Hello,

We support families whose children need daily treatment for asthma or cystic fibrosis. Parents nag, children refuse. We want a ball-shaped tabletop companion robot that leads the child through each treatment with a face, a voice and short films. It must look like a small figure that stands by itself, not like a loudspeaker. We would also like something soft on it with its name, as cuddly toys have. Please plan for 3,000 a year.

It lives on kitchen and bedside tables, in dry rooms with plenty of crumbs. It should fit a shelf space 180 mm wide, 180 mm deep and 190 mm high, and weigh less than 750 g. The face is a landscape touchscreen with a visible picture at least 100 mm wide, which a child sitting at the table sees squarely. We also need one real button to wake it and send it to sleep. One finger must work it while the robot stands free, and a 3 N touch on the screen must not tip it.

Children are rough. It has to survive a fall of 850 mm from a table, a 50 N push on the screen, and a 70 N pull on anything they can grip. A battery fault must not set the outer housing alight.

It charges from the 5 V, 2 A wall adapter that we already buy. Its lead ends in a micro-USB B plug with a shell of 6.85 x 1.8 mm and a grip of 10.6 x 7 mm. Our software needs about 2.5 W with the screen lit, and we want 3.5 hours away from the socket.

The finished robot should cost us no more than €95, with tooling spread over three years.

Kind regards

---

**Standing up to one finger**

The hard part of this brief is a light ball that a child pokes high up. The shelf allows 180 mm, so I take a ball of 160 mm. A seated child's eyes are about 330 mm above the table and 400 mm away. With the middle of the screen 100 mm up, the line of sight rises by atan(230/400) = 30°, so the screen leans back 30°.

A ball with a flat cut on its underside is the simplest stand. To reach 45 mm behind the centre it reaches only 45 mm to each side, and it looks like a loudspeaker. Two splayed feet reach the same 45 mm back and 75 mm to each side, and they make a figure of it. I take the feet, toes 30° outward.

My sum of the masses is: shells 208 g, feet with soles 58, ballast 125, carrier, tray and foams 60, display 85, boards 35, battery 56, the rest 23, together 650 g. The specification carries 580 g as its nominal figure. Light is the worse case for standing, so I check at 580 g. I estimate the mass centre 46 mm ahead of the heels, so the robot resists with 0.58 x 9.81 x 46 = 262 N·mm.

A press on the button's middle acts on a lever of about 149 mm, so the toes lift at 1.8 N (2.0 N at 650 g). I estimate that the button needs 1.6 N there and 0.9 N at its tip. Two decisions follow:

- Each foot gets a 4 mm steel plate. The pair weighs 125 g and sits 40 mm ahead of the heels, which is worth 49 N·mm. Without it the toes would lift at 1.4 N, before the click.
- The battery goes in the chin, 74 mm ahead of the heels. Laid flat behind the main board, clear of its plugs and leads, it would sit only about 24 mm ahead. That costs 27 N·mm, and the toes would lift at 1.6 N, just as the button clicks.

**A seam that follows the screen**

A vertical seam would put the window, sound slots and button slit 30° off the mould's pull. I lean the seam back with the screen, so all of them draw straight out of a two-plate mould. Only the four foot-screw holes in the rear shell lie off the pull, by 60°. Slides for them would burden the cost target, so they are drilled in a jig.

At 3,000 a year, printing would take hours of machine time per robot, so shells, feet, carrier and battery tray are injection moulded. The €95 also settles ABS for the white parts, in a flame-retardant grade for the shells, with 2.5 mm walls in the shells and 2 mm in the feet. A tapered lip 3 mm high draws the halves round as they close.

**A button that cannot come off**

A separate cap would be one more mould and one more small part to lose. I cut a U-shaped slit in the front shell above the screen and let the tongue be the button. It bends in a strip 0.6 mm thick and 4.5 mm long. The switch bottoms after 0.4 mm at 15.4 mm from the hinge, a turn of 0.026 rad. The strip then takes 2300 x (14 x 0.6³/12) x 0.026/4.5 = 3.3 N·mm. Left at the tongue's 1.2 mm it would take eight times that, about 2.6 N more at a 9 mm lever, and the robot would tip first.

The bending stress is 2300 x 0.6 x 0.026/(2 x 4.5) = 4 MPa. The blends at both ends shorten the strip, so I allow for twice that.

A stainless leaf on the tongue's back presses a 0.5 N switch across a 0.15 mm gap. Leaf and switch board both sit on the front shell, so the carrier's play doesn't enter the gap. Two rails land on the board under a hard push, and a rib over the leaf stops the tongue from being prised out.

Crumbs that fall through the slit could get into the switch beside its plunger, so a soft foam ring is stuck on the switch round it. The ring is 0.8 mm thick. The plunger still stands 1.3 - 0.25 = 1.05 mm proud when it is pressed, so the leaf never meets the ring.

**The core behind the face**

A bought 5 inch touchscreen module costs far less than a custom one. It lies in a black carrier on a frame of foam tape, outside the picture. The carrier screws to the front shell at four points. The rear shell's screws sit behind the display's corners, where no boss from the front shell can pass, so they go into four posts on the carrier.

A 50 N push spreads over about 1,590 mm² of tape, 0.03 MPa. If the posts alone carried a push on the middle, each would see about 12.5 N. Near a corner, one post could take almost all of it, 50/34 = 1.5 MPa, and the tape there about 0.1 MPa.

Two 28 x 9 mm speakers sit right behind ten slots. A die-cut foam gasket seals the glass and both sound ducts, and cloth keeps crumbs out.

The cell is a 3.7 V, 3 Ah pouch, taped by one broad face into a tray with 1 mm left to swell. The tray slides through the carrier under a roof. Both are flame-retardant ABS, so the cell is shut in but for a notch for its leads and a narrow gap under the roof.

The main board carries a bought Android module; a board for the switch and one for the port complete the electronics. The USB socket's mouth, 8.0 x 2.9 mm, sits in a sleeve of 8.3 x 3.1 mm in the rear shell, so the case takes the plug's leverage instead of the solder. A recess of 19 x 9 mm clears the grip.

**What a child can grip**

Each foot has a wedge-shaped spigot in a pocket of the ball, which stops it from turning, and two screws from inside. The silicone sole stretches over a flange. I expect the bead alone to peel at about 25 N, so the sole is also bonded in a channel 4 mm wide.

The name goes on a folded polyester ribbon, hooked on a post inside the seam. At 70 N its weakest section, 2 x 8.5 x 0.3 = 5.1 mm² near the fold, carries 14 MPa. Its holes bear harder on the post, with 70/(2 x 3.2 x 0.3) = 36 MPa, so the pull test must show that the weave doesn't tear there.

**Putting it together and opening it**

Ballast and soles go on the feet, and the feet on the rear shell, followed by port board and tag. The carrier takes tape, cloths, display, antenna, speakers and main board. The front shell lies face down and receives leaf, switch board, gasket and then the carrier. The battery tray slides in last. The power lead is long enough for the back to open like a book; it and the battery lead are plugged in and pressed into clips on the tray. Four screws close the ball. The same four open it for a new battery, and two more free its tray.

**Against the brief**

- Shelf space: met, 160 x 160 x 172 mm, with the tag inside that box.
- Mass: likely but not yet shown, 580 g nominal and 650 g by my sum. The flame-retardant grade can be about 15% denser than the ABS I reckon with; on shells, carrier and battery tray that would add 40 g and make 690 g. The longer heels asked for below add about 58 x 30/84 = 21 g and the larger cell about 56 x 0.25 = 14 g, which makes 725 g against 750 g. To be weighed before the feet's moulds are released.
- Picture width: met, 110.7 mm at mid-height and at least 100 mm over the middle 45 mm. The window crops its height to 55 mm and rounds its corners.
- Seen squarely: met at the eye position assumed above.
- Button with one finger: to be tested. On paper it works from its middle, at 1.6 N against 1.8 N, to its tip; nearer the root the robot rocks first. The margin is thin, so gap and hinge thickness need checking on first shots. The foam ring's drag on the plunger isn't in the 1.6 N: 0.2 x 9/15.4 = 0.12 N of it would use the margin up. The longer heels asked for below stretch the lever to about 163 mm, but lift the 1.8 N to 0.58 x 9.81 x 76/163 = 2.65 N.
- 3 N touch: too close to call square to the glass, where the toes lift at 3.1 N at the window's top edge (3.5 N at 650 g) and the mass centre is only an estimate. Missed for a level poke, at 262/100 = 2.6 N in the screen's middle and 262/124 = 2.1 N at that edge. Before the feet's moulds are released, the heels must go 30 mm further back, clear of the charging plug and with the ballast left where it is: 0.58 x 9.81 x 76/124 = 3.5 N at that edge. The figure loses a little by it. Drawn out along their own line, the splayed heels would meet in the middle, so the splay, domes and soles of the feet have to be worked out anew.
- 850 mm fall: to be tested, 5.4 J.
- 50 N on the screen: low stresses in tape and posts; display to be tested. The same push on the button may whiten the thin edges at the slit's ends.
- 70 N pull: to be tested on tag, feet, soles and tongue. The sole's bond should peel at about 110 N if the adhesive gives 4 N/mm.
- Battery fault: enclosed in flame-retardant ABS; to be tested. Flame from the lead notch could reach the ball and would set plain ABS alight, so both shells are of a flame-retardant grade too, which costs more per kilogram. It is usually less tough, so the fall and the pulls must be tested in that grade.
- Crumbs: met at the speakers by the cloth. The button's slit stays open. The foam ring should keep crumbs out of the switch, but it rubs on the plunger, so the button's force has to be measured with it. Crumbs can still lodge under the leaf and the two rails: to be tested.
- Adapter: met, with the charger set to 1.2 A at most.
- 3.5 hours: 11.1 Wh at 2.5 W gives 4.4 h. Charging only to 4.1 V and converter losses should leave about 3.5 h; to be tested. That keeps nothing back for the cell's ageing. To allow for the loss of a fifth of its capacity, it needs 3/0.8 = 3.75 Ah, so a larger cell, its tray and the carrier's window and roof round it have to be worked out before the moulds of tray and carrier are released.
- €95: not costed. ABS, the drilled holes, the one-piece button, the bought display and module, and having no motors all serve it. Parts, assembly and moulds, the last spread over 9,000 robots, have to be priced before any mould is ordered.

Before the main board is released, the module's and display's pin lists must be checked against their data sheets.

Two changes asked for above are not yet in the model: it still has the shorter heels and the 3 Ah cell with its tray.

design.py (build123d, millimetres) builds the pieces and their assembly, and ends with product, the parts list, where each made piece names the folder of its shop programs. Its other words: bodies: what moves as one, the first standing still; joins: how the copies of a body hold; joints: a tree, each at 0 in the pose drawn; flexible: thin and springy; followers: pushed along until they touch; cables: drawn only; order: each copy with the way it comes from, and how far; show: about six seconds of the product at work; in_place: wound, tied or threaded where it sits; limbs: a latch, tab or flap that bends as part of its piece; carries: the load of its use; yearly: how many are made in a year; spec: the ratings, loads, sizes and flows of such a product. Part 1 of 2:

FILE: design.py
"""A tabletop companion robot: a ball on two feet, with a touchscreen face, two speakers and one button.

Shells and carrier are drawn in the head's frame: origin at the ball's centre, z out of the face, y up the screen, the seam on z = 0.
"""
import math
from functools import cache

from build123d import *


# ---- Ball
BALL_R = 80
CENTRE_Z = 92  # above the table
LEAN = 30  # screen and seam, back from the vertical
WALL = 2.5
DRAFT, RIB_DRAFT, SHUT_OFF = 1, 0.5, 4  # the last where steel shuts on steel
RIB = 1.1  # at its tip
LIP_H, LIP_T, LIP_PLAY, LIP_TAPER = 3, 0.9, 0.15, 5  # the taper draws the halves round as they close
CORE_ROUND, ROOT_ROUND = 1, 0.6  # inside corners of the walls, and roots of the small bosses
LEAD_IN = 0.6  # chamfers at the mouths of pockets and on the bosses that enter the collars
INNER_R = BALL_R - WALL

# ---- Face
WINDOW_W, WINDOW_H, WINDOW_SIDE_R, WINDOW_CORNER_R = 113, 55, 80, 16
WINDOW_Z = 18.5
LAND_Z = 17.5  # the gasket's seat behind the window
RIM_W, RIM_H, RIM_ROUND = 149, 97, 2.5  # the scoop's rim is an ellipse, seen along z
SCOOP_SAG = 2.5  # how hollow the scoop's wall is where it is longest
SLOT_W = 1.3
SLOTS = [((61.5, 0), (69, 0)), ((61, 8), (68, 9)), ((60, 16), (64.5, 17.5))]  # inner and outer end, in one quarter of the face
DUCT_Y, DUCT_OUT, DUCT_R = 20, 70.7, 39  # two straight ribs and a bowed one fence each row of slots in closely

# ---- Button
SLIT_W, SLIT_X = 1, 7.6
SLIT_ROOT_Y, SLIT_ARC_Y, SLIT_TOP_Y = 31.6, 35, 41
TONGUE_T, THIN_Y, TONGUE_SLOPE = 1.2, 32.2, 32  # the slope is from z, at the root
TIP_Z = 39.2  # the slit would leave a knife edge at the tongue's tip: it is blunted here
HINGE_Y, HINGE_Z, HINGE_L, HINGE_T, HINGE_ROUND = 32.6, 25.4, 4.5, 0.6, 2  # the thin strip at the root in which the tongue bends: its middle and sizes
BROW_W, BROW_L, BROW_Z, BROW_TAPER = 9, 5.5, 36.3, 5  # a block at the slit's crown, which carries the outward stop
LEAF_T, LEAF_W, LEAF_TIP_W, LEAF_Z = 0.5, 7, 3, 25  # a steel leaf under the tongue presses the switch, and takes up what a hard push adds
LEAF_ROOT_Y, LEAF_SCREW_Y, LEAF_TAPER_Y, LEAF_TIP_Y = 34.9, 37.6, 39, 48
BUTTON_GAP = 0.15  # at the leaf's tip, before it meets the switch; the leaf's and the board's seats lie in one half of the mould
RAIL_X, RAIL_YS = 4.3, (34.7, 38.6)  # two rails clock the leaf, and land on the switch board as the inward stop
RAIL_GAPS = (0.25, 0.4)  # under their two ends: they land only after the switch has clicked
STOP_W, STOP_Y, STOP_GAP = 6, 43, 0.15  # a rib over the leaf: the tongue cannot be prised out

# ---- Back
FLAT_D = 68
FLAT_Z = -math.sqrt(BALL_R**2 - (FLAT_D / 2) ** 2)
WELLS = [(side * x, y) for x, y in ((54, 36), (50, -33)) for side in (-1, 1)]  # unlike pairs: the back fits one way only
WELL_D, WELL_WALL = 8, 1.8
PORT_Y = -27
PORT_RECESS_W, PORT_RECESS_H, PORT_RECESS_DEEP = 19, 9, 1  # clears the 10.6 x 7 grip of a micro-USB plug
PORT_W, PORT_H = 8.3, 3.1  # 0.1 over and under the socket's flared mouth: the case takes a plug's leverage
PORT_SLEEVE_T, PORT_SLEEVE_H = 1.4, 3
LABEL_W, LABEL_H, LABEL_T, LABEL_Y = 40, 24, 0.2, 4

# ---- Tag
TAG_ANGLE = -43  # round the seam, from +x
TAG_W, TAG_TIP_W, TAG_T = 15, 8.5, 0.3
TAG_TAPER_R, TAG_TIP_R = 86, 101
TAG_TAIL_R, TAG_POST_R, TAG_POST_D, TAG_HOLE_D = 64, 72.5, 3.2, 3.1  # the holes stretch over the post, which takes the pull
TAG_FOLD_R = 0.3
TAG_NOTCH = 1.1  # keeps the two plies down on the post

# ---- Feet
FOOT_X, FOOT_Y, TOE_OUT = 41.5, 7, 30
SOLE_W, SOLE_L, SOLE_H = 68, 84, 6
SOLE_FLOOR, SOLE_HEEL_R, SOLE_BEAD_R, SOLE_LIP_R = 2, 2.5, 3, 1.5
FLANGE_W, FLANGE_L, FLANGE_T = 63.6, 79.6, 2
BOND_W, BOND_T = 4, 0.5  # a channel in the sole's floor holds the adhesive under the flange
DOME = [(4, 58.6, 74.6), (12, 51.5, 68), (19, 43, 58), (26, 31, 42), (32, 15, 20)]  # height, width, length
FOOT_WALL, FOOT_GAP = 2, 0.2
FOOT_RIBS = (-14, 14)
SEAT_X, SEAT_FRONT, SEAT_BACK, SEAT_Z = 30.5, -5, 16, 26  # ceiling of the pocket that keys the left foot, from the table's origin
SEAT_DRAFT, SEAT_RAMP, SEAT_PLAY = 5, LEAN - 3, 0.2  # the ramp lets the mould draw off backward
FOOT_SCREW_X, FOOT_SCREW_YS = 37.5, (1.5, 11.5)
BALLAST_W, BALLAST_L, BALLAST_T, BALLAST_Y, BALLAST_PLAY = 43, 56, 4, -3, 0.3  # a steel plate in each foot keeps the robot standing under a finger
BALLAST_Z = 4.6  # its underside leaves room for the screws' heads over the sole

# ---- Thread-forming screws (ISO 7049 pan head) and their bosses
SCREW_D, SCREW_L, PILOT_D, CLEAR_D, BOSS_D = 2.9, 9.5, 2.3, 3.4, 6
SMALL_D, SMALL_L, SMALL_PILOT_D, SMALL_CLEAR_D, SMALL_BOSS_D = 2.2, 6.5, 1.75, 2.5, 4.6

# ---- Touchscreen, 5 inch, and the foam that holds it
GLASS_W, GLASS_H, GLASS_T, GLASS_R = 121, 76, 1.1, 2
PANEL_W, PANEL_H, PANEL_T = 120, 75, 3.9
SQUEEZE = 1 / 3  # share of its thickness that each foam gives, at about 50 kPa
GASKET_T, GASKET_R, GASKET_H, GASKET_LAP = 1.5, 75.3, 66, 0.6
DUCT_X, DUCT_H, DUCT_LAP = 62.3, 38, 0.2  # the gasket's openings behind the slots; it bridges the gap round the glass
TAPE_T = 1  # double-sided acrylic foam tape
TAPE_IN_W, TAPE_IN_H = 112, 64  # it bonds the display by its frame, outside the 110.7 x 62.3 active area
DECK_Z = LAND_Z - GASKET_T * (1 - SQUEEZE)  # front of glass and carrier
PANEL_Z = DECK_Z - GLASS_T - PANEL_T

# ---- Carrier
TRAY_T, TRAY_PLAY, DECK_R, DECK_TOP, DECK_BOTTOM = 2, 0.3, 75, 55, -65
FLOOR_Z = PANEL_Z - TAPE_T
BACK_Z = FLOOR_Z - TRAY_T
CARRIER_SCREWS = [(side * x, y) for x, y in ((48, 50), (50, -48)) for side in (-1, 1)]
COLLAR_H, COLLAR_T, COLLAR_PLAY = 3, 1.3, 0.25  # two collars take the upper bosses of the front shell, before the gasket touches
POST_D, POST_Z, POST_PLAY, POST_CORE_D, POST_SEAT = 7, -16, 0.6, 3.2, 2
GUSSET_L, GUSSET_H = 17, 16
FLEX_SLOT_W, FLEX_SLOT_H, FLEX_SLOT_Y, FLEX_Y = 42, 11, -32.3, -35.3  # the display's tails drop through this window
NOTCH_W, NOTCH_Y = 10, 44  # the button's lead is plugged in through the deck

# ---- Oval speakers 28 x 9, beside the display and right behind their slots; the shut ball is the room behind them
SPEAKER_X, SPEAKER_W, SPEAKER_L, SPEAKER_H, SPEAKER_RIM = 67.5, 9, 28, 5, 1.5
SPEAKER_EAR_Y, SPEAKER_EAR_W, SPEAKER_EAR_T = 18, 5.5, 1.5
CONE_DEEP, CONE_T, RING_T = 0.6, 0.25, 1.5
TERMINAL_X, TERMINAL_Y, TERMINAL_H = 1.35, -9, 0.8
MOUTH_X, MOUTH_W, MOUTH_L = 66.9, 5, 23  # the sound's way through the deck
CLOTH_T, CLOTH_X, CLOTH_R, CLOTH_H = 0.3, 61.4, 74.6, 32
SPEAKER_Z = DECK_Z - TRAY_T - RING_T * (1 - SQUEEZE)
SPEAKER_SEAT_Z = SPEAKER_Z - SPEAKER_H + SPEAKER_EAR_T
SPEAKER_SCREWS = [(sx * SPEAKER_X, sy * SPEAKER_EAR_Y) for sx in (1, -1) for sy in (-1, 1)]

# ---- Battery 105050, in the chin: below the warm parts, and ahead of the heels against a touch on the screen
CELL_T, CELL_W, CELL_L, CELL_BOARD = 10, 50, 53, 3  # a 10 x 50 x 50 pouch, and its protection board
CELL_Y, CELL_Z, CELL_LEAD_X = -51, 31, 18
CELL_PLAY, CELL_SWELL, CELL_LEAD_ROOM = 0.8, 1, 4  # it is taped down by one broad face; nothing touches its other faces, its tabs or its board
CELL_TAPE_W = 44
BAY_Z, BAY_T, BAY_PLAY = DECK_Z - TRAY_T, 1.5, 0.2  # its tray slides through the deck, under a roof that shuts the fire enclosure
BAY_FRONT, BAY_BACK = CELL_Z + CELL_PLAY + BAY_T, CELL_Z - CELL_L - CELL_LEAD_ROOM - BAY_T
BAY_W, BAY_BOTTOM, BAY_ROUND = 55.6, -58.9, 2
ROOF_Y, ROOF_T = CELL_Y + CELL_T / 2 + CELL_SWELL, 2.3
EAR_X, EAR_W, EAR_H, EAR_T = 32, 8.5, 11, 2.5
LEAD_NOTCH_W = 5
CLIP_XS, CLIP_D, CLIP_W, CLIP_MOUTH, CLIP_H, CLIP_OUT = (0, 10), 2.9, 5.8, 1, 3, 4.5  # the power lead and the battery's lead are pressed in wire by wire

# ---- Boards
BOARD_T, BOARD_R = 1.6, 2
MAIN_W, MAIN_H, MAIN_Y, MAIN_Z = 82, 66, 6, 0.3
MAIN_HOLES = [(x, y) for x in (-37, 37) for y in (-29, 29)]
MODULE_W, MODULE_T, SHIELD_W, SHIELD_H, MODULE_AT = 40.5, 0.8, 38, 2, (0, 4)
BATTERY_SOCKET_AT, POWER_SOCKET_AT, BUTTON_SOCKET_AT = (-37, 17, 90), (-37, 2, 90), (24, 29, 0)  # x, y, turn
SPEAKER_SOCKETS_AT = [(-37, -18, 90), (37, -18, -90)]
AERIAL_SOCKET_AT = (28, -11, 0)
PICTURE_WAYS, PICTURE_X, TOUCH_WAYS, TOUCH_X = 24, 1, 6, -15
FLEX_PITCH, FLEX_T, FLEX_BEND, FLEX_IN, FLEX_BOND = 0.5, 0.3, 2, 3.5, 6
FLEX_LOOP_W, FLEX_LOOP_Z = 4.5, -10  # slack with which a gripper draws the tail back and latches it
FPC_DEEP, FPC_HIGH, FPC_SLOT_Z, FPC_MOUTH_Y = 5.6, 2, 0.8, -31.5
SWITCH_BOARD_W, SWITCH_BOARD_H, SWITCH_BOARD_Y = 34, 20, 44
SWITCH_HOLES = [(-12.5, -4.5), (12.5, -4.5)]
SWITCH_SOCKET_AT = (-11, 4.5)  # on the board's back
PORT_BOARD_W, PORT_BOARD_H, PORT_BOARD_Y = 34, 22, -20.5
PORT_HOLES, PORT_HOLE_D = [(-13, -3), (13, -3)], 2.7  # wide: the socket in its sleeve places the board
PORT_SOCKET_AT = (0, 7, 0)
FILM_W, FILM_H, FILM_T, FILM_AT = 30, 8, 0.2, (27, 48)  # Wi-Fi antenna

# ---- Lead sockets: pitch, width over the end pins, depth, height, wall, height with the plug
PH = (2, 5.95, 5, 6.6, 0.7, 8.6)  # JST PH
SH = (1, 3, 2.9, 4.25, 0.4, 6.3)  # JST SH

# ---- Light-touch switch EVQQ2B03W, 0.5 N
SWITCH_W, SWITCH_L, SWITCH_BODY_H, SWITCH_H = 6.5, 6, 1.8, 3.1
PLUNGER_D, PLUNGER_IN, SWITCH_TRAVEL, SWITCH_Y = 3, 0.8, 0.25, 47.5
SWITCH_RING_D, SWITCH_RING_T = 6, 0.8  # foam round the plunger keeps crumbs out; the pressed leaf stays clear of it
SWITCH_SEAT_Z = LEAF_Z - LEAF_T - BUTTON_GAP - SWITCH_H  # the board's top, on two bosses of the front shell
BUTTON_TURN = (BUTTON_GAP + SWITCH_TRAVEL) / (LEAF_TIP_Y - HINGE_Y)  # radians, to where the switch bottoms

# ---- Upright micro-USB B socket: takes the standard's 6.85 x 1.8 plug
USB_W, USB_H, USB_CUT, USB_SHELL, USB_L, USB_DEEP = 6.9, 1.85, 0.75, 0.3, 6, 3.7
USB_FLARE_W, USB_FLARE_H, USB_FLARE_R = 8, 2.9, 0.8  # over the lips at the mouth of Wuerth 614105150721
USB_LEGS = [(-3.575, 0, 1.35), (3.575, 0, 1.35)]  # x, y, hole
PORT_BOARD_Z = FLAT_Z + PORT_RECESS_DEEP + 0.2 + USB_L  # the face that carries it

# ---- Frames
HEAD = Pos(0, 0, CENTRE_Z) * Rot(90 - LEAN, 0, 0)
LEFT_FOOT = Pos(FOOT_X, FOOT_Y) * Rot(0, 0, TOE_OUT)
RIGHT_FOOT = Pos(-FOOT_X, FOOT_Y) * Rot(0, 0, -TOE_OUT)
FOOT_SCREWS = [Pos(side * FOOT_SCREW_X, y, SEAT_Z + WALL) for side in (1, -1) for y in FOOT_SCREW_YS]
OVER = Rot(0, 180, 0)
UP = (Align.CENTER, Align.CENTER, Align.MIN)
DOWN = (Align.CENTER, Align.CENTER, Align.MAX)


def slope(degrees):
    return math.tan(math.radians(degrees))


def peg(x, y, d, tip, root, draft=DRAFT):
    """A round boss or core pin along z: d across at its tip, growing by the draft toward its root."""
    way, long = math.copysign(1, root - tip), abs(root - tip)
    plane = Plane((x, y, tip), z_dir=(0, 0, way))
    return Solid.make_cone(d / 2, d / 2 + long * slope(draft), long, plane) if draft else Solid.make_cylinder(d / 2, long, plane)


def pilot(x, y, d, mouth, floor):
    """The cored hole in which a screw forms its thread."""
    return peg(x, y, d, mouth, floor, -RIB_DRAFT)


def rib(a, b, tip, root):
    """A drafted rib along z between the points a and b."""
    run = Vector(*b) - Vector(*a)
    across = Vector(-run.Y, run.X).normalized()
    ends = [(tip, RIB / 2), (root, RIB / 2 + abs(root - tip) * slope(RIB_DRAFT))]
    corners = [Vector(*a, z) + across * half * side for side in (1, -1) for z, half in ends[::side]]
    return Solid.extrude(Face(Wire.make_polygon(corners)), run)


def root_edges(piece, x, y, tip):
    """Where the boss whose tip lies at x, y, tip meets its wall."""
    flank = piece.faces().filter_by(GeomType.CONE).sort_by_distance((x, y, tip))[0]
    return [edge for edge in flank.edges() if all(abs(corner.Z - tip) > 0.01 for corner in edge.vertices())]


def outward(x, y, r):
    """The point at radius r on the ray through x, y."""
    return x * r / math.hypot(x, y), y * r / math.hypot(x, y)


def hemisphere(r, side):
    return Solid.make_sphere(r, angle1=min(0, 90 * side), angle2=max(0, 90 * side)).rotate(Axis.Z, -90)


# ======================================================================== front shell
@cache
def window_outline():
    with BuildSketch() as window:
        Rectangle(WINDOW_W + 1, WINDOW_H)
        for side in (-1, 1):
            with Locations((side * (WINDOW_SIDE_R - WINDOW_W / 2), 0)):
                Circle(WINDOW_SIDE_R, mode=Mode.INTERSECT)
        fillet(window.vertices().filter_by(lambda v: abs(v.Y) > 1), WINDOW_CORNER_R)
    return window.face()


def scoop_point(edge, t):
    """The scoop's wall runs straight out from a point on the window's edge (t = 0) to the rim (t = 1), in a shallow arc."""
    share = math.hypot(edge.X / (RIM_W / 2), edge.Y / (RIM_H / 2))
    x, y = edge.X / share, edge.Y / share
    low, high = Vector(edge.X, edge.Y, WINDOW_Z), Vector(x, y, math.sqrt(BALL_R**2 - x * x - y * y))
    chord, longest = high - low, math.sqrt(BALL_R**2 - (RIM_H / 2) ** 2) - WINDOW_Z
    hollow = chord.cross(Vector(x, y).cross(chord)).normalized() * SCOOP_SAG * (chord.Z / longest) ** 2
    return low + chord * t + hollow * 4 * t * (1 - t)


def ring_through(points):
    """A smooth closed curve in four lengths: top, bottom and two sides."""
    n, quarter = len(points), len(points) // 4
    way = lambda k: (points[(k + 1) % n] - points[k - 1]) * (2 / 3) - (points[(k + 2) % n] - points[k - 2]) / 12
    return Wire([Edge.make_spline([points[(k + j) % n] for j in range(quarter + 1)], [way(k), way((k + quarter) % n)], parameters=list(range(quarter + 1)), scale=False)
                 for k in range(quarter // 2, n, quarter)])


@cache
def scoop(wall=0.0, stations=64):
    """What the face's recess takes out of the ball; with a wall, the same body so much larger."""
    outline = window_outline().outer_wire()
    start = outline.param_at_point((0, -WINDOW_H / 2, 0))
    edge = [outline.position_at((start + k / stations) % 1) for k in range(stations)]

    def point(k, t):
        round_it = scoop_point(edge[(k + 1) % stations], t) - scoop_point(edge[k - 1], t)
        normal = round_it.cross(scoop_point(edge[k], t + 0.01) - scoop_point(edge[k], t)).normalized()
        return scoop_point(edge[k], t) + normal * math.copysign(wall, normal.dot(edge[k]))

    rows = [[point(k, t) for k in range(stations)] for t in (0, 0.325, 0.65, 0.975, 1.3)]
    rings = [ring_through(row) for row in rows]
    floor, roof = (ring_through([Vector(p.X, p.Y, z) for p in row]) for row, z in ((rows[0], LAND_Z - 4), (rows[-1], BALL_R + 10)))
    sides = [Shell.make_loft([floor, rings[0]], ruled=True), Shell.make_loft(rings), Shell.make_loft([rings[-1], roof], ruled=True)]
    return Solid(Shell([Face(floor), *(face for side in sides for face in side.faces()), Face(roof)]))


def rim_edges(half):
    """Where the scoop meets the ball."""
    return [edge for edge in half.faces().filter_by(GeomType.SPHERE)[0].edges() if edge.geom_type != GeomType.CIRCLE]


def slit_outline(width):
    """The U round the button's tongue, seen along z."""
    rise = SLIT_TOP_Y - SLIT_ARC_Y
    with BuildSketch() as slit:
        with BuildLine():
            for off in (-width / 2, width / 2):
                EllipticalCenterArc((0, SLIT_ARC_Y), SLIT_X + off, rise + off, start_angle=0, arc_size=180)
                for side in (-1, 1):
                    Line((side * (SLIT_X + off), SLIT_ARC_Y), (side * (SLIT_X + off), SLIT_ROOT_Y))
            for x in (-SLIT_X, SLIT_X):
                ThreePointArc((x - width / 2, SLIT_ROOT_Y), (x, SLIT_ROOT_Y - width / 2), (x + width / 2, SLIT_ROOT_Y))
        make_face()
    return slit.face()


@cache
def front_skin():
    """The front half as a solid: all that the mould's cavity forms."""
    low, high = LAND_Z + 1, SLIT_TOP_Y + 6
    slit = [Pos(0, 0, z) * slit_outline(SLIT_W + 2 * (z - low) * slope(RIB_DRAFT)) for z in (LAND_Z - 1, high)]
    ends = {tuple((sx * x, sy * y) for x, y in slot) for slot in SLOTS for sx in (-1, 1) for sy in (-1, 1)}
    with BuildPart() as skin:
        add(hemisphere(BALL_R, 1))
        add(scoop(), mode=Mode.SUBTRACT)
        fillet(rim_edges(skin), RIM_ROUND)
        loft(slit, ruled=True, mode=Mode.SUBTRACT)
        with BuildSketch(Plane.XY.offset(TIP_Z)):
            with Locations((0, SLIT_ARC_Y)):
                Ellipse(SLIT_X, SLIT_TOP_Y - SLIT_ARC_Y)
        extrude(amount=high - TIP_Z, mode=Mode.SUBTRACT)
        with BuildSketch(Plane.XY.offset(high)):  # ten sound slots
            for inner, outer in sorted(ends):
                SlotCenterPoint((Vector(inner) + Vector(outer)) / 2, outer, SLOT_W + (high - low) * slope(DRAFT))
        extrude(amount=LAND_Z - 1 - high, taper=RIB_DRAFT, mode=Mode.SUBTRACT)
    return skin.part


def hinge_relief():
    """Thins the tongue's root to its hinge, with a blend at each end. It runs past the slit, whose blade shuts on its slopes"""
    along = Vector(0, 1).rotate(Axis.Z, -TONGUE_SLOPE)
    inward = along.rotate(Axis.Z, -90)
    low, high = (Vector(HINGE_Y, HINGE_Z) + inward * HINGE_T / 2 + along * end * HINGE_L / 2 for end in (-1, 1))
    clear = high + inward * TONGUE_T
    with BuildPart() as relief:
        with BuildSketch(Plane.YZ) as profile:
            Polygon((low.X - (low.Y - LAND_Z) * slope(SHUT_OFF), LAND_Z), (clear.X, LAND_Z), clear, high, low, align=None)
            fillet(profile.vertices().sort_by_distance(low)[0], HINGE_ROUND)
            fillet(profile.vertices().sort_by_distance(high)[0], HINGE_T * 0.8)
        extrude(amount=2 * SLIT_X, both=True)
        with BuildSketch(Plane.XY.offset(LAND_Z)):
            Rectangle(2 * (SLIT_X + SLIT_W), 2 * BALL_R)
        extrude(amount=TIP_Z - LAND_Z, taper=DRAFT, mode=Mode.INTERSECT)
    return relief.part


def button_rail(x):
    """Its end is sloped, so that it lies flat on the switch board under a hard push"""
    rail = rib((x, RAIL_YS[0]), (x, RAIL_YS[1]), SWITCH_SEAT_Z, TIP_Z)
    rise = (RAIL_GAPS[1] - RAIL_GAPS[0]) / (RAIL_YS[1] - RAIL_YS[0])
    return rail.split(Plane((0, RAIL_YS[0], SWITCH_SEAT_Z + RAIL_GAPS[0]), z_dir=(0, -rise, 1)))


def duct_fence(side):
    """The bowed rib outside a row of slots"""
    x, top = side * (DUCT_OUT - DUCT_R), BALL_R / 2
    ring = peg(x, 0, 2 * (DUCT_R + RIB), LAND_Z, top, RIB_DRAFT) - peg(x, 0, 2 * DUCT_R, LAND_Z, top, -RIB_DRAFT)
    return ring & Pos(side * DUCT_OUT, 0) * Box(DUCT_R, 2 * DUCT_Y, BALL_R, align=UP, mode=Mode.PRIVATE)


@cache
def front_room():
    """The front half's hollow, round its bosses and ribs: all that the mould's core forms"""
    relief, rails, fences = hinge_relief(), [button_rail(side * RAIL_X) for side in (-1, 1)], [duct_fence(side) for side in (-1, 1)]
    behind_land = Solid.make_box(2 * BALL_R, 2 * BALL_R, LAND_Z, Plane((-BALL_R, -BALL_R, 0)))
    with BuildPart() as thinned:  # the wall is thinner at the tongue and round its slit, but full at the slit's ends
        for z, more, start in ((LAND_Z - 1, 2.2 * SLIT_W, THIN_Y), (SLIT_TOP_Y + 6, 1.2 * SLIT_W, THIN_Y + 2)):
            with BuildSketch(Plane.XY.offset(z)):
                with BuildLine():
                    arc = EllipticalCenterArc((0, SLIT_ARC_Y), SLIT_X + more, SLIT_TOP_Y - SLIT_ARC_Y + more, start_angle=0, arc_size=180)
                    Polyline(arc @ 1, (-SLIT_X - more, start), (SLIT_X + more, start), arc @ 0)
                make_face()
        loft(ruled=True)
        add(scoop(TONGUE_T), mode=Mode.SUBTRACT)
    with BuildPart() as room:
        add(hemisphere(INNER_R, 1))
        add(scoop(WALL) - behind_land, mode=Mode.SUBTRACT)
        fillet(rim_edges(room), CORE_ROUND)
        add(thinned.part)
        add(relief)
        add(peg(0, 0, 2 * (INNER_R + LIP_T + LIP_PLAY), LIP_H + 0.3, -1, LIP_TAPER))  # rebate for the lip
        with BuildSketch(Plane.XY.offset(BROW_Z)):
            with Locations((0, SLIT_TOP_Y - 2)):
                Rectangle(BROW_W, BROW_L, align=(Align.CENTER, Align.MIN))
        extrude(amount=2 * BROW_L, taper=-BROW_TAPER, mode=Mode.SUBTRACT)
        add(rib((-STOP_W / 2, STOP_Y), (STOP_W / 2, STOP_Y), LEAF_Z + STOP_GAP, BROW_Z + 1), mode=Mode.SUBTRACT)
        add([*rails, peg(0, LEAF_SCREW_Y, SMALL_BOSS_D, LEAF_Z, TIP_Z, RIB_DRAFT)], mode=Mode.SUBTRACT)
        add(pilot(0, LEAF_SCREW_Y, SMALL_PILOT_D, LEAF_Z, TIP_Z) - scoop(TONGUE_T))
        for x, y in SWITCH_HOLES:
            add(peg(x, SWITCH_BOARD_Y + y, SMALL_BOSS_D, SWITCH_SEAT_Z, BALL_R / 2 + 5, RIB_DRAFT), mode=Mode.SUBTRACT)
            add(pilot(x, SWITCH_BOARD_Y + y, SMALL_PILOT_D, SWITCH_SEAT_Z, TIP_Z) - scoop(WALL - 0.5))
        for x, y in CARRIER_SCREWS:
            deep = math.sqrt(INNER_R**2 - x * x - y * y) - 0.5
            add(peg(x, y, BOSS_D, DECK_Z + LEAD_IN, BALL_R / 2 + 5, RIB_DRAFT), mode=Mode.SUBTRACT)
            add(peg(x, y, BOSS_D - 2 * LEAD_IN, DECK_Z, DECK_Z + LEAD_IN, 45), mode=Mode.SUBTRACT)
            add(rib((x, y), outward(x, y, BALL_R), DECK_Z + COLLAR_H + 1, BALL_R / 2), mode=Mode.SUBTRACT)
            add(pilot(x, y, PILOT_D, DECK_Z, deep))
        for sx in (-1, 1):
            for sy in (-1, 1):
                add(rib((sx * (WINDOW_W / 2 - 3), sy * DUCT_Y), (sx * BALL_R, sy * DUCT_Y), LAND_Z, BALL_R / 2 + 5), mode=Mode.SUBTRACT)
        add(fences, mode=Mode.SUBTRACT)
    return room.part


def make_front_shell():
    with BuildPart() as shell:
        add(front_skin())
        add(front_room(), mode=Mode.SUBTRACT)
    return shell.part


def make_button_leaf():
    """Its top lies on z = 0, and its screw on the z axis"""
    half = [(LEAF_W / 2, LEAF_ROOT_Y), (LEAF_W / 2, LEAF_TAPER_Y), (LEAF_TIP_W / 2, LEAF_TIP_Y)]
    corners = [(x, y - LEAF_SCREW_Y) for x, y in (*half, *((-x, y) for x, y in reversed(half)))]
    with BuildPart() as leaf:
        with BuildSketch() as outline:
            Polygon(*corners, align=None)
            fillet(outline.vertices(), LEAF_T)
            Circle(SMALL_CLEAR_D / 2, mode=Mode.SUBTRACT)
        extrude(amount=-LEAF_T)
    return leaf.part


# ======================================================================== rear shell
def foot_seat(more=0.0, higher=0.0):
    """The wedge that keys the left foot in the ball, as it stands over the table, so much wider and higher"""
    def level(down):
        x0, y0 = (v - more - down * slope(SEAT_DRAFT) for v in (SEAT_X, SEAT_FRONT))
        y1 = SEAT_BACK + (more + down / slope(SEAT_RAMP) if down else more) + (more - higher) * (1 / math.sin(math.radians(SEAT_RAMP)) - 1)
        return Wire.make_polygon([(x, y, SEAT_Z + higher - down) for x, y in ((x0, y0), (BALL_R, y0), (BALL_R, y1), (x0, y1))])

    return Solid.make_loft([level(SEAT_Z / 2 + higher), level(0)], ruled=True)


def both_seats(wall=0.0):
    """The seats of both feet, in the head's frame."""
    left = foot_seat(wall, wall)
    return [HEAD.inverse() * seat for seat in (left, left.mirror(Plane.YZ))]


def tag_notch():
    """The tag's way through the seam."""
    return Rot(0, 0, TAG_ANGLE) * Pos(BALL_R - WALL / 2, 0, -TAG_NOTCH) * Box(2 * WALL, TAG_W + 0.6, 2 * LIP_H, align=UP, mode=Mode.PRIVATE)


@cache
def rear_skin():
    """The rear half as a solid, with its lip, wells, port and the pockets for the feet."""
    seats, notch = both_seats(), tag_notch()
    with BuildPart() as skin:
        add(hemisphere(BALL_R, -1))
        split(bisect_by=Plane.XY.offset(FLAT_Z))
        add(peg(0, 0, 2 * (INNER_R + LIP_T), LIP_H, 0, LIP_TAPER))  # lip
        chamfer(skin.edges().group_by(Axis.Z)[-1], 0.3)
        for x, y in WELLS:
            add(peg(x, y, WELL_D, POST_Z - TRAY_T, FLAT_Z), mode=Mode.SUBTRACT)
            add(peg(x, y, CLEAR_D, POST_Z + 1, POST_Z - TRAY_T, 0), mode=Mode.SUBTRACT)
        with BuildSketch(Plane.XY.offset(FLAT_Z)):
            with Locations((0, PORT_Y)):
                RectangleRounded(PORT_RECESS_W, PORT_RECESS_H, 1.5)
        extrude(amount=PORT_RECESS_DEEP, taper=10, mode=Mode.SUBTRACT)
        with BuildSketch(Plane.XY.offset(FLAT_Z)):
            with Locations((0, PORT_Y)):
                RectangleRounded(PORT_W, PORT_H, 0.4)
        extrude(amount=WALL + PORT_SLEEVE_H - LEAD_IN, mode=Mode.SUBTRACT)
        add([*seats, notch], mode=Mode.SUBTRACT)
    return skin.part


@cache
def rear_room():
    """The rear half's hollow, round its wells, bosses and ribs"""
    post = outward(math.cos(math.radians(TAG_ANGLE)), math.sin(math.radians(TAG_ANGLE)), TAG_POST_R)
    with BuildPart() as room:
        add(hemisphere(INNER_R, -1))
        split(bisect_by=Plane.XY.offset(FLAT_Z + WALL))
        add(peg(0, 0, 2 * INNER_R, 0, LIP_H + 1))
        add(both_seats(WALL), mode=Mode.SUBTRACT)
        for x, y in WELLS:
            add(peg(x, y, WELL_D + 2 * WELL_WALL, POST_Z + POST_SEAT, FLAT_Z), mode=Mode.SUBTRACT)
            add(rib((x, y), outward(x, y, BALL_R), POST_Z - TRAY_T, FLAT_Z + 20), mode=Mode.SUBTRACT)
            add(peg(x, y, POST_D + POST_PLAY, POST_Z, POST_Z + POST_SEAT + 1, 15))  # a funnel finds the carrier's post
        with BuildSketch(Plane.XY.offset(FLAT_Z + WALL + PORT_SLEEVE_H)):  # the socket's sleeve and its lead-in
            with Locations((0, PORT_Y)):
                RectangleRounded(PORT_W + 2 * PORT_SLEEVE_T, PORT_H + 2 * PORT_SLEEVE_T, PORT_SLEEVE_T)
        extrude(amount=-PORT_SLEEVE_H - 1, taper=-DRAFT, mode=Mode.SUBTRACT)
        with BuildSketch(Plane.XY.offset(FLAT_Z + WALL + PORT_SLEEVE_H - LEAD_IN)):
            with Locations((0, PORT_Y)):
                RectangleRounded(PORT_W, PORT_H, 0.4)
        extrude(amount=LEAD_IN, taper=-45)
        for x, y in PORT_HOLES:
            add(peg(x, PORT_BOARD_Y + y, SMALL_BOSS_D, PORT_BOARD_Z, FLAT_Z), mode=Mode.SUBTRACT)
            fillet(root_edges(room, x, PORT_BOARD_Y + y, PORT_BOARD_Z), ROOT_ROUND)
            add(pilot(x, PORT_BOARD_Y + y, SMALL_PILOT_D, PORT_BOARD_Z, PORT_BOARD_Z - SMALL_L + 1))
            add(peg(x, PORT_BOARD_Y + PORT_BOARD_H / 2 - 2.5, 2.4, PORT_BOARD_Z, FLAT_Z), mode=Mode.SUBTRACT)  # bears the push on the lead's plug
        add(peg(*post, TAG_POST_D, LIP_H - 0.5, FLAT_Z / 2, RIB_DRAFT), mode=Mode.SUBTRACT)
        add(rib(post, outward(*post, BALL_R), -TAG_NOTCH, FLAT_Z / 2), mode=Mode.SUBTRACT)
    return room.part


def make_rear_shell():
    with BuildPart() as shell:
        add(rear_skin())
        add(rear_room(), mode=Mode.SUBTRACT)
        for place in FOOT_SCREWS:  # drilled after moulding
            add(HEAD.inverse() * place * peg(0, 0, CLEAR_D, 1, -WALL - 1, 0), mode=Mode.SUBTRACT)
    return shell.part


# ======================================================================== feet
def dome(wall=0.0):
    """The foot's dome, or with a wall its hollow, lofted through level ellipses."""
    rings = []
    for k, (z, *sizes) in enumerate(DOME):
        below, above = DOME[max(k - 1, 0)], DOME[min(k + 1, len(DOME) - 1)]
        halves = [size / 2 - wall * math.hypot(1, (below[i] - above[i]) / 2 / (above[0] - below[0])) for i, size in enumerate(sizes, 1)]
        rings.append(Wire.make_ellipse(*halves, Plane.XY.offset(z)))
    return Solid.make_loft(rings)


def ball_over_foot(wall=0.0):
    """The ball with its pocket, as the left foot sees it: what shapes the foot's top, or with a wall its inside."""
    ball = Solid.make_sphere(BALL_R + FOOT_GAP + wall, Plane((0, 0, CENTRE_Z), x_dir=(0, 0, 1), z_dir=(0, 1, 0)))
    return LEFT_FOOT.inverse() * (ball - foot_seat(-SEAT_PLAY - wall, -wall))


def foot_bosses():
    return [tuple((LEFT_FOOT.inverse() * Pos(FOOT_SCREW_X, y)).position)[:2] for y in FOOT_SCREW_YS]


@cache
def foot_skin():
    """The left foot as a solid: flange, dome, the dish that meets the ball, and the spigot that rises from it."""
    with BuildPart() as skin:
        add(dome())
        with BuildSketch(Plane.XY.offset(SOLE_FLOOR)):
            Ellipse(FLANGE_W / 2, FLANGE_L / 2)
        extrude(amount=FLANGE_T)
        add(ball_over_foot(), mode=Mode.SUBTRACT)
        for x, y in foot_bosses():
            add(pilot(x, y, PILOT_D, SEAT_Z, SEAT_Z + WALL - SCREW_L - 1), mode=Mode.SUBTRACT)
    return skin.part


@cache
def foot_room():
    """The left foot's hollow, round its bosses and the ribs in which the ballast nests"""
    seat = BALLAST_Z + BALLAST_T
    with BuildPart() as ribs:
        for y in FOOT_RIBS:
            add(rib((-SOLE_W / 2, y), (SOLE_W / 2, y), SOLE_FLOOR, DOME[-1][0]))
            add(peg(0, y, BOSS_D, seat, DOME[-1][0], RIB_DRAFT))
            add(pilot(0, y, PILOT_D, seat, DOME[-1][0]), mode=Mode.SUBTRACT)  # cored to the wall
        with BuildSketch(Plane.XY.offset(seat)):
            with Locations((0, BALLAST_Y)):
                SlotOverall(BALLAST_L + 2 * BALLAST_PLAY, BALLAST_W + 2 * BALLAST_PLAY, rotation=90)
        extrude(amount=-seat, taper=-5 * DRAFT, mode=Mode.SUBTRACT)
    with BuildPart() as room:
        add(dome(FOOT_WALL))
        extrude(room.faces().sort_by(Axis.Z)[0], FLANGE_T + 1)
        add(ball_over_foot(FOOT_WALL), mode=Mode.SUBTRACT)
        for x, y in foot_bosses():
            add(peg(x, y, BOSS_D, SEAT_Z - SCREW_L, SEAT_Z), mode=Mode.SUBTRACT)
        add(ribs.part, mode=Mode.SUBTRACT)
    return room.part


def make_left_foot():
    with BuildPart() as foot:
        add(foot_skin())
        add(foot_room(), mode=Mode.SUBTRACT)
    return foot.part


def make_right_foot():
    with BuildPart() as foot:
        add(mirror(make_left_foot(), Plane.YZ, mode=Mode.PRIVATE))
    return foot.part


def make_ballast():
    """Drawn where it lies in the foot, with its underside on z = 0"""
    with BuildPart() as plate:
        with BuildSketch():
            with Locations((0, BALLAST_Y)):
                SlotOverall(BALLAST_L, BALLAST_W, rotation=90)
            with Locations(*((0, y) for y in FOOT_RIBS)):
                Circle(CLEAR_D / 2, mode=Mode.SUBTRACT)
        extrude(amount=BALLAST_T)
    return plate.part


def make_sole():
    """A tray of silicone whose bead stretches over the foot's flange, and whose floor is bonded under it."""
    with BuildPart() as sole:
        with BuildSketch():
            Ellipse(SOLE_W / 2, SOLE_L / 2)
        extrude(amount=SOLE_H)
        with BuildSketch(Plane.XY.offset(SOLE_FLOOR)):
            Ellipse(DOME[0][1] / 2, DOME[0][2] / 2)
        extrude(amount=SOLE_H, mode=Mode.SUBTRACT)
        inner, outer = sole.edges().group_by(Axis.Z)[-1].sort_by(SortBy.LENGTH)
        fillet(outer, SOLE_BEAD_R)
        fillet(sole.edges().group_by(Axis.Z)[-1].sort_by(SortBy.LENGTH)[0], SOLE_LIP_R)
        fillet(sole.edges().group_by(Axis.Z)[0], SOLE_HEEL_R)
        with BuildSketch(Plane.XY.offset(SOLE_FLOOR)):
            Ellipse(FLANGE_W / 2, FLANGE_L / 2)
        extrude(amount=FLANGE_T, mode=Mode.SUBTRACT)
        with BuildSketch(Plane.XY.offset(SOLE_FLOOR)):  # the adhesive's channel
            Ellipse(FLANGE_W / 2, FLANGE_L / 2)
            Ellipse(FLANGE_W / 2 - BOND_W, FLANGE_L / 2 - BOND_W, mode=Mode.SUBTRACT)
        extrude(amount=-BOND_T, mode=Mode.SUBTRACT)
    return sole.part


# ======================================================================== tag and label
def tag_outline():
    """One ply, from the tail to the fold, along +x from the ball's centre."""
    fold = TAG_TIP_R - TAG_FOLD_R - TAG_T
    return [(fold, TAG_W / 2), (TAG_TAIL_R, TAG_W / 2), (TAG_TAIL_R, -TAG_W / 2), (TAG_TAPER_R, -TAG_W / 2), (fold - 2, TAG_W / 2 - TAG_TIP_W), (fold, TAG_W / 2 - TAG_TIP_W)]


def make_tag():
    """A ribbon folded double; both tails hook on the post."""
    with BuildPart() as tag:
        for z in (TAG_FOLD_R, -TAG_FOLD_R - TAG_T):
            with BuildSketch(Plane.XY.offset(z)):
                Polygon(*tag_outline(), align=None)
                with Locations((TAG_POST_R, 0)):
                    Circle(TAG_HOLE_D / 2, mode=Mode.SUBTRACT)
            extrude(amount=TAG_T)
        with BuildSketch(Plane.XZ.offset(-TAG_W / 2)):
            with Locations((tag_outline()[0][0], 0)):
                Circle(TAG_FOLD_R + TAG_T)
                Circle(TAG_FOLD_R, mode=Mode.SUBTRACT)
                Rectangle(2, 2, align=(Align.MIN, Align.CENTER), mode=Mode.INTERSECT)
        extrude(amount=TAG_TIP_W)
    return tag.part


def die_cut(outline, thickness):
    with BuildPart() as piece:
        extrude(outline, thickness, dir=(0, 0, 1))
    return piece.part


def make_label():
    return die_cut(RectangleRounded(LABEL_W, LABEL_H, 2), LABEL_T)


# ======================================================================== carrier
def cloth_outline(more=0.0):
    with BuildSketch() as cloth:
        Circle(CLOTH_R + more)
        with Locations((CLOTH_X - more, 0)):
            Rectangle(BALL_R, CLOTH_H + 2 * more, align=(Align.MIN, Align.CENTER), mode=Mode.INTERSECT)
        fillet(cloth.vertices().filter_by(lambda v: abs(v.Y) > 1), 1)
    return cloth.face()


@cache
def carrier_front_cuts():
    """The display's pocket with its lead-in and the window for its tails, the cloths' beds and the cores of the four posts."""
    cloth_bed = cloth_outline(0.6)
    grown = 2 * TRAY_PLAY + 2 * (DECK_Z - FLOOR_Z) * slope(DRAFT)
    with BuildPart() as cuts:
        with BuildSketch(Plane.XY.offset(DECK_Z)):
            RectangleRounded(GLASS_W + grown, GLASS_H + grown, GLASS_R)
        extrude(amount=FLOOR_Z - DECK_Z, taper=DRAFT)
        with BuildSketch(Plane.XY.offset(DECK_Z)):
            RectangleRounded(GLASS_W + grown + LEAD_IN, GLASS_H + grown + LEAD_IN, GLASS_R + LEAD_IN / 2)
        extrude(amount=-2 * LEAD_IN, taper=25)
        with BuildSketch(Plane.XY.offset(FLOOR_Z)):
            with Locations((0, FLEX_SLOT_Y)):
                RectangleRounded(FLEX_SLOT_W, FLEX_SLOT_H, 2)
        extrude(amount=-TRAY_T, taper=20)
        with BuildSketch(Plane.XY.offset(DECK_Z)):
            with PolarLocations(0, 2):
                add(cloth_bed)
        extrude(amount=-CLOTH_T)
        for x, y in WELLS:
            add(peg(x, y, POST_CORE_D, POST_Z + SCREW_L, FLOOR_Z))
    return cuts.part


def carrier_deck_pilots():
    """The pilots that reach into the deck from the back: for the battery tray and the speakers."""
    tray = [pilot(side * EAR_X, CELL_Y, PILOT_D, BAY_Z, BAY_Z + SCREW_L - 1.5) for side in (-1, 1)]
    return tray + [pilot(x, y, SMALL_PILOT_D, SPEAKER_SEAT_Z, SPEAKER_SEAT_Z + SMALL_L - 1) for x, y in SPEAKER_SCREWS]


def collar(long):
    """Takes a boss of the front shell; a long one only stops the turning."""
    bore = BOSS_D + COLLAR_PLAY
    with BuildPart() as part:
        with BuildSketch():
            for d, mode in ((bore + 2 * COLLAR_T, Mode.ADD), (bore, Mode.SUBTRACT)):
                SlotOverall(d + long, d, mode=mode) if long else Circle(d / 2, mode=mode)
        extrude(amount=COLLAR_H)
        chamfer(part.faces().sort_by(Axis.Z)[-1].inner_wires()[0].edges(), COLLAR_T - 0.5)
    return part.part


def make_carrier():
    """A tray for the display, with a deck round it and the battery's roof below it; its back carries speakers, main board and the posts for the rear shell."""
    tub_w, tub_h = (size + 2 * (TRAY_PLAY + TRAY_T) for size in (GLASS_W, GLASS_H))
    front_cuts, collars = carrier_front_cuts(), [Pos(x, y, DECK_Z) * collar(long) for (x, y), long in zip(CARRIER_SCREWS, (0, 0.8))]
    with BuildPart() as carrier:
        with BuildSketch(Plane.XY.offset(DECK_Z)):
            Circle(DECK_R)
            with Locations((0, DECK_BOTTOM)):
                Rectangle(2 * BALL_R, DECK_TOP - DECK_BOTTOM, align=(Align.CENTER, Align.MIN), mode=Mode.INTERSECT)
            with Locations((SWITCH_SOCKET_AT[0], DECK_TOP)):
                RectangleRounded(NOTCH_W, 2 * (DECK_TOP - NOTCH_Y), 2, mode=Mode.SUBTRACT)
            with Locations((0, ROOF_Y)):  # the battery tray's window
                Rectangle(BAY_W + 2 * BAY_PLAY, ROOF_Y - BAY_BOTTOM + BAY_PLAY, align=(Align.CENTER, Align.MAX), mode=Mode.SUBTRACT)
            with Locations((-MOUTH_X, 0), (MOUTH_X, 0)):
                SlotOverall(MOUTH_L, MOUTH_W, rotation=90, mode=Mode.SUBTRACT)
        extrude(amount=-TRAY_T)
        with BuildSketch(Plane.XY.offset(DECK_Z)):
            RectangleRounded(tub_w, tub_h, GLASS_R + TRAY_T)
        extrude(amount=BACK_Z - DECK_Z, taper=DRAFT)

        for start, end in ((DECK_Z, BAY_FRONT), (BAY_Z, BAY_BACK)):  # roof
            with BuildSketch(Plane.XY.offset(start)):
                with Locations((0, ROOF_Y)):
                    Rectangle(BAY_W, ROOF_T, align=(Align.CENTER, Align.MIN))
            extrude(amount=end - start, taper=RIB_DRAFT)

        bosses = [(side * EAR_X, CELL_Y, BOSS_D, BAY_Z + SCREW_L, DECK_Z) for side in (-1, 1)]
        bosses += [(x, y, SMALL_BOSS_D, SPEAKER_SEAT_Z, BAY_Z) for x, y in SPEAKER_SCREWS]
        bosses += [(x, MAIN_Y + y, SMALL_BOSS_D, MAIN_Z, BACK_Z) for x, y in MAIN_HOLES]
        for x, y, d, tip, root in bosses:
            add(peg(x, y, d, tip, root))
            fillet(root_edges(carrier, x, y, tip), ROOT_ROUND)
        add([*carrier_deck_pilots(), *(pilot(x, MAIN_Y + y, SMALL_PILOT_D, MAIN_Z, BACK_Z) for x, y in MAIN_HOLES)], mode=Mode.SUBTRACT)

        for x, y in WELLS:
            add(peg(x, y, POST_D, POST_Z, BACK_Z))
            with BuildSketch(Plane.XY.offset(BACK_Z)):
                with Locations((x, y)):
                    Rectangle(GUSSET_L, RIB + 0.3)
            with BuildSketch(Plane.XY.offset(BACK_Z - GUSSET_H)):
                with Locations((x, y)):
                    Rectangle(POST_D - 1, RIB - 0.1)
            loft(ruled=True)
            add(pilot(x, y, PILOT_D, POST_Z, POST_Z + SCREW_L), mode=Mode.SUBTRACT)

        add(collars)
        for x, y in CARRIER_SCREWS:
            add(peg(x, y, CLEAR_D, DECK_Z, DECK_Z - TRAY_T, 0), mode=Mode.SUBTRACT)
        add(front_cuts, mode=Mode.SUBTRACT)
    return carrier.part


@cache
def battery_tray_room():
    """The cell's pocket, the notch for its lead and the eyes of the two clips, open toward +y: what the mould's slide forms."""
    rim, floor = ROOF_Y - BAY_PLAY, CELL_Y - CELL_T / 2 - TAPE_T
    level = lambda y: Plane((0, y, 0), x_dir=(-1, 0, 0), z_dir=(0, 1, 0))  # a sketch on it has -x and z
    with BuildPart() as room:
        with BuildSketch(level(floor)):
            with Locations((0, (BAY_FRONT + BAY_BACK) / 2)):
                RectangleRounded(CELL_W + 2 * CELL_PLAY, BAY_FRONT - BAY_BACK - 2 * BAY_T, CORE_ROUND)
        extrude(amount=rim - floor, taper=-RIB_DRAFT)
        fillet(room.edges().group_by(Axis.Y)[0], ROOT_ROUND)
        with BuildSketch(level(CELL_Y - 1)):
            with Locations((-CELL_LEAD_X, BAY_BACK + BAY_T / 2)):
                Rectangle(LEAD_NOTCH_W - 0.5, BAY_T + 1)
        extrude(amount=rim - CELL_Y + 1, taper=-2 * DRAFT)
        with BuildSketch(level(rim)):
            with Locations(*((-x, BAY_BACK - CLIP_OUT) for x in CLIP_XS)):
                Circle(CLIP_D / 2)
                Rectangle(CLIP_MOUTH, CLIP_W / 2 + 0.5, align=(Align.CENTER, Align.MAX))
        extrude(amount=-CLIP_H)
    return room.part


def make_battery_tray():
    """An open box round the cell, in the head's frame. It fits its window one way only, and its ears bear on the deck's back."""
    rim, room = ROOF_Y - BAY_PLAY, battery_tray_room()
    with BuildPart() as tray:
        for end in (BAY_FRONT, BAY_BACK):
            with BuildSketch(Plane.XY.offset(BAY_Z)):
                with Locations((0, rim)):
                    RectangleRounded(BAY_W, 2 * (rim - BAY_BOTTOM), BAY_ROUND + 0.6)
            extrude(amount=end - BAY_Z, taper=RIB_DRAFT)
        ends = tray.edges().group_by(Axis.Z)
        fillet([*ends[0], *ends[-1]], BAY_ROUND)
        with BuildSketch(Plane.XY.offset(BAY_Z)):
            with Locations((0, rim)):
                RectangleRounded(2 * EAR_X + EAR_W, 2 * EAR_H, 3)
            with Locations((-EAR_X, CELL_Y), (EAR_X, CELL_Y)):
                Circle(CLEAR_D / 2, mode=Mode.SUBTRACT)
        extrude(amount=-EAR_T)
        for x in CLIP_XS:
            with BuildSketch(Plane.XY.offset(BAY_BACK)):
                with Locations((x, rim)):
                    Rectangle(CLIP_W, 2 * CLIP_H)
            extrude(amount=-CLIP_OUT - CLIP_W / 2, taper=RIB_DRAFT)
        split(bisect_by=Plane.XZ.offset(-rim))
        add(room, mode=Mode.SUBTRACT)
    return tray.part

# ======================================================================== foam and cloth
def gasket_outline():
    window = window_outline()
    with BuildSketch() as ducts:
        with Locations((DUCT_R - DUCT_OUT, 0), (DUCT_OUT - DUCT_R, 0)):
            Circle(DUCT_R - DUCT_LAP)
        Rectangle(2 * BALL_R, DUCT_H, mode=Mode.INTERSECT)
        Rectangle(2 * DUCT_X, 2 * BALL_R, mode=Mode.SUBTRACT)
        fillet(ducts.vertices().filter_by(lambda v: abs(v.Y) > 1), 1.5)
    with BuildSketch() as opening:
        add(window)
        offset(amount=GASKET_LAP)
    with BuildSketch() as gasket:
        Circle(GASKET_R)
        Rectangle(2 * BALL_R, GASKET_H, mode=Mode.INTERSECT)
        fillet(gasket.vertices().filter_by(lambda v: abs(v.Y) > 1), 3)
        add([opening.sketch, ducts.sketch], mode=Mode.SUBTRACT)
    return gasket.face()


def make_screen_gasket():
    return die_cut(gasket_outline(), GASKET_T)


def make_screen_tape():
    """A frame, open where the display's tails leave."""
    with BuildSketch() as frame:
        RectangleRounded(PANEL_W, PANEL_H, GLASS_R)
        RectangleRounded(TAPE_IN_W, TAPE_IN_H, 1, mode=Mode.SUBTRACT)
        with Locations((0, -PANEL_H / 2)):
            Rectangle(FLEX_SLOT_W + 2, PANEL_H, mode=Mode.SUBTRACT)
    return die_cut(frame.face(), TAPE_T)


def make_battery_tape():
    return die_cut(RectangleRounded(CELL_TAPE_W, CELL_TAPE_W, 2), TAPE_T)


def make_speaker_cloth():
    return die_cut(cloth_outline(), CLOTH_T)


# ======================================================================== boards
def bare_board(w, h, screws, legs=(), hole=SMALL_CLEAR_D):
    with BuildPart() as board:
        with BuildSketch():
            RectangleRounded(w, h, BOARD_R)
            with Locations(*screws):
                Circle(hole / 2, mode=Mode.SUBTRACT)
            for x, y, d in legs:
                with Locations((x, y)):
                    Circle(d / 2, mode=Mode.SUBTRACT)
        extrude(amount=BOARD_T)
    return board.part


def make_main_board():
    return bare_board(MAIN_W, MAIN_H, MAIN_HOLES)


def make_switch_board():
    return bare_board(SWITCH_BOARD_W, SWITCH_BOARD_H, SWITCH_HOLES)


def make_port_board():
    return bare_board(PORT_BOARD_W, PORT_BOARD_H, PORT_HOLES, [(x, y + PORT_Y - PORT_BOARD_Y, d) for x, y, d in USB_LEGS], PORT_HOLE_D)


# ======================================================================== bought parts: outer shapes, without solder tails and contact springs
def make_touch_glass():
    with BuildPart() as glass:
        with BuildSketch():
            RectangleRounded(GLASS_W, GLASS_H, GLASS_R)
        extrude(amount=-GLASS_T)
    return glass.part


def make_display_panel():
    with BuildPart() as panel:
        with BuildSketch(Plane.XY.offset(-GLASS_T)):
            RectangleRounded(PANEL_W, PANEL_H, GLASS_R)
        extrude(amount=-PANEL_T)
        chamfer(panel.edges().group_by(Axis.Z)[0], 0.4)
    return panel.part


def flat_cable(ways):
    """From the display's back through the carrier, and by a slack loop past the main board's edge into its socket."""
    start, end, back = PANEL_Z - FLEX_T / 2, MAIN_Z - BOARD_T - FPC_SLOT_Z, FLEX_Y + FLEX_LOOP_W
    with BuildPart() as cable:
        with BuildLine(Plane.YZ) as path:
            FilletPolyline((FLEX_Y + FLEX_BOND, start), (FLEX_Y, start), (FLEX_Y, FLEX_LOOP_Z), (back, FLEX_LOOP_Z), (back, end), (MAIN_Y + FPC_MOUTH_Y + FLEX_IN, end), radius=FLEX_BEND)
        with BuildSketch(Plane((0, FLEX_Y + FLEX_BOND, start), x_dir=(1, 0, 0), z_dir=(0, -1, 0))):
            Rectangle((ways + 1) * FLEX_PITCH, FLEX_T)
        sweep(path=path.line)
    return cable.part


def make_picture_cable():
    return flat_cable(PICTURE_WAYS)


def make_touch_cable():
    return flat_cable(TOUCH_WAYS)


def flat_socket(ways):
    """Hirose FH12, latch shut; the mouth lies on y = 0 and faces -y."""
    with BuildPart() as socket:
        Box((ways - 1) * FLEX_PITCH + 3.6, FPC_DEEP, FPC_HIGH, align=(Align.CENTER, Align.MIN, Align.MIN))
        chamfer(socket.edges().filter_by(Axis.X).group_by(Axis.Z)[-1], 0.4)
        with Locations((0, 0, FPC_SLOT_Z)):
            Box((ways + 1) * FLEX_PITCH + 0.1, 2 * FLEX_IN, FLEX_T, mode=Mode.SUBTRACT)
    return socket.part


def make_picture_socket():
    return flat_socket(PICTURE_WAYS)


def make_touch_socket():
    return flat_socket(TOUCH_WAYS)


def lead_socket(series, ways):
    """An upright socket with a keyway in its -y wall."""
    pitch, ends, deep, high, wall, _ = series
    with BuildPart() as socket:
        Box((ways - 1) * pitch + ends, deep, high, align=UP)
        with Locations((0, 0, high / 4)):
            Box(ways * pitch + 2 * wall, deep - 2 * wall, high, align=UP, mode=Mode.SUBTRACT)
        with Locations((0, -deep / 2, high / 2)):
            Box((ways - 1) * pitch, deep, high, align=UP, mode=Mode.SUBTRACT)
        with Locations((0, 0, high / 4)), GridLocations(pitch, 1, ways, 1):
            Cylinder(pitch / 8, high / 2, align=UP)
    return socket.part


def lead_plug(series, ways):
    """The crimp housing, where it sits in its socket."""
    pitch, _, deep, high, wall, mated = series
    with BuildPart() as plug:
        with Locations((0, 0, high / 4)):
            Box(ways * pitch + 2 * wall, deep - 2 * wall, mated - high / 4, align=UP)
        with Locations((0, -deep / 4, high / 2)):
            Box((ways - 1) * pitch - 0.2, deep / 2, mated - high / 2, align=UP)
        with Locations((0, 0, mated)):
            Box(ways * pitch + 4 * wall, deep - 2 * wall, wall, align=DOWN)
        with Locations((0, 0, high / 4)), GridLocations(pitch, 1, ways, 1):
            Cylinder(pitch / 8, high / 2 + 0.2, align=UP, mode=Mode.SUBTRACT)
    return plug.part


def make_power_socket():
    return lead_socket(PH, 4)


def make_power_plug():
    return lead_plug(PH, 4)


def make_battery_socket():
    return lead_socket(PH, 3)


def make_battery_plug():
    return lead_plug(PH, 3)


def make_speaker_socket():
    return lead_socket(PH, 2)


def make_speaker_plug():
    return lead_plug(PH, 2)


def make_button_socket():
    return lead_socket(SH, 2)


def make_button_plug():
    return lead_plug(SH, 2)


def make_aerial_socket():
    """U.FL"""
    with BuildPart() as socket:
        Box(2.6, 2.6, 0.35, align=UP)
        Cylinder(1, 1.25, align=UP)
    return socket.part


def make_aerial_plug():
    with BuildPart() as plug:
        with Locations((0, 0, 0.35)):
            Cylinder(1.4, 2.1, align=UP)
        with Locations((0, 2, 1.7)):
            Box(1.5, 4, 1.5)
        Cylinder(1, 1.25, align=UP, mode=Mode.SUBTRACT)
    return plug.part


def make_antenna():
    with BuildPart() as antenna:
        with BuildSketch():
            RectangleRounded(FILM_W, FILM_H, 1)
        extrude(amount=FILM_T)
        with Locations((FILM_W / 2 - 3, 0, FILM_T)):
            Box(4, 2, 1.3, align=UP)  # the lead's soldered end
    return antenna.part


def make_system_module():
    with BuildPart() as module:
        Box(MODULE_W, MODULE_W, MODULE_T, align=UP)
    return module.part


def make_module_shield():
    with BuildPart() as shield:
        with BuildSketch(Plane.XY.offset(MODULE_T)):
            RectangleRounded(SHIELD_W, SHIELD_W, 1)
        extrude(amount=SHIELD_H)
        fillet(shield.edges().group_by(Axis.Z)[-1], 0.4)
    return shield.part


def make_usb_socket():
    w, h = USB_W / 2, USB_H / 2
    with BuildSketch() as mouth:
        Polygon((w, h), (-w, h), (-w, USB_CUT - h), (USB_CUT - w, -h), (w - USB_CUT, -h), (w, USB_CUT - h), align=None)
    with BuildPart() as socket:
        with BuildSketch():
            add(mouth.sketch)
            offset(amount=USB_SHELL)
        extrude(amount=USB_L)
        with BuildSketch(Plane.XY.offset(USB_L)):
            RectangleRounded(USB_FLARE_W, USB_FLARE_H, USB_FLARE_R)
        extrude(amount=-USB_SHELL)
        with BuildSketch(Plane.XY.offset(USB_L)):
            add(mouth.sketch)
            with Locations((0, 0.25)):
                Rectangle(5, 0.6, mode=Mode.SUBTRACT)  # the tongue
        extrude(amount=-USB_DEEP, mode=Mode.SUBTRACT)
        with Locations(*((x, y) for x, y, _ in USB_LEGS)):
            Box(USB_SHELL, 1, BOARD_T + 0.4, align=DOWN)
    return socket.part


def make_switch_body():
    with BuildPart() as body:
        Box(SWITCH_W, SWITCH_L, SWITCH_BODY_H, align=UP)
        chamfer(body.edges().filter_by(Axis.Z), 0.4)
        with Locations((0, 0, SWITCH_BODY_H)):
            Cylinder(PLUNGER_D / 2 + 0.05, PLUNGER_IN + SWITCH_TRAVEL, align=DOWN, mode=Mode.SUBTRACT)
    return body.part


def make_switch_plunger():
    with BuildPart() as plunger:
        with Locations((0, 0, SWITCH_H)):
            Cylinder(PLUNGER_D / 2, SWITCH_H - SWITCH_BODY_H + PLUNGER_IN, align=DOWN)
        chamfer(plunger.faces().sort_by(Axis.Z)[-1].edges(), 0.15)
    return plunger.part


def make_switch_ring():
    """Soft foam that touches the plunger all round; it is stuck on the switch's body."""
    with BuildPart() as ring:
        with BuildSketch():
            Circle(SWITCH_RING_D / 2)
            Circle(PLUNGER_D / 2, mode=Mode.SUBTRACT)
        extrude(amount=SWITCH_RING_T)
    return ring.part


def make_speaker_basket():
    """Frame and magnet. The rim's front lies on z = 0, and the sound goes to +z."""
    with BuildPart() as basket:
        with BuildSketch():
            SlotOverall(SPEAKER_L, SPEAKER_W, rotation=90)
        extrude(amount=-SPEAKER_H)
        with BuildSketch(Plane.XY.offset(-SPEAKER_H)):
            SlotCenterToCenter(2 * SPEAKER_EAR_Y, SPEAKER_EAR_W, rotation=90)
            with Locations((0, -SPEAKER_EAR_Y), (0, SPEAKER_EAR_Y)):
                Circle(SMALL_CLEAR_D / 2, mode=Mode.SUBTRACT)
        extrude(amount=SPEAKER_EAR_T)
        for rim, deep in ((SPEAKER_RIM, CONE_DEEP + CONE_T), (SPEAKER_RIM + 0.5, SPEAKER_H / 2)):  # the diaphragm's seat, and its room
            with BuildSketch():
                SlotOverall(SPEAKER_L - 2 * rim, SPEAKER_W - 2 * rim, rotation=90)
            extrude(amount=-deep, mode=Mode.SUBTRACT)
        with GridLocations(1, -TERMINAL_Y, 1, 2):  # vents
            Cylinder(1, SPEAKER_H, align=DOWN, mode=Mode.SUBTRACT)
    return basket.part
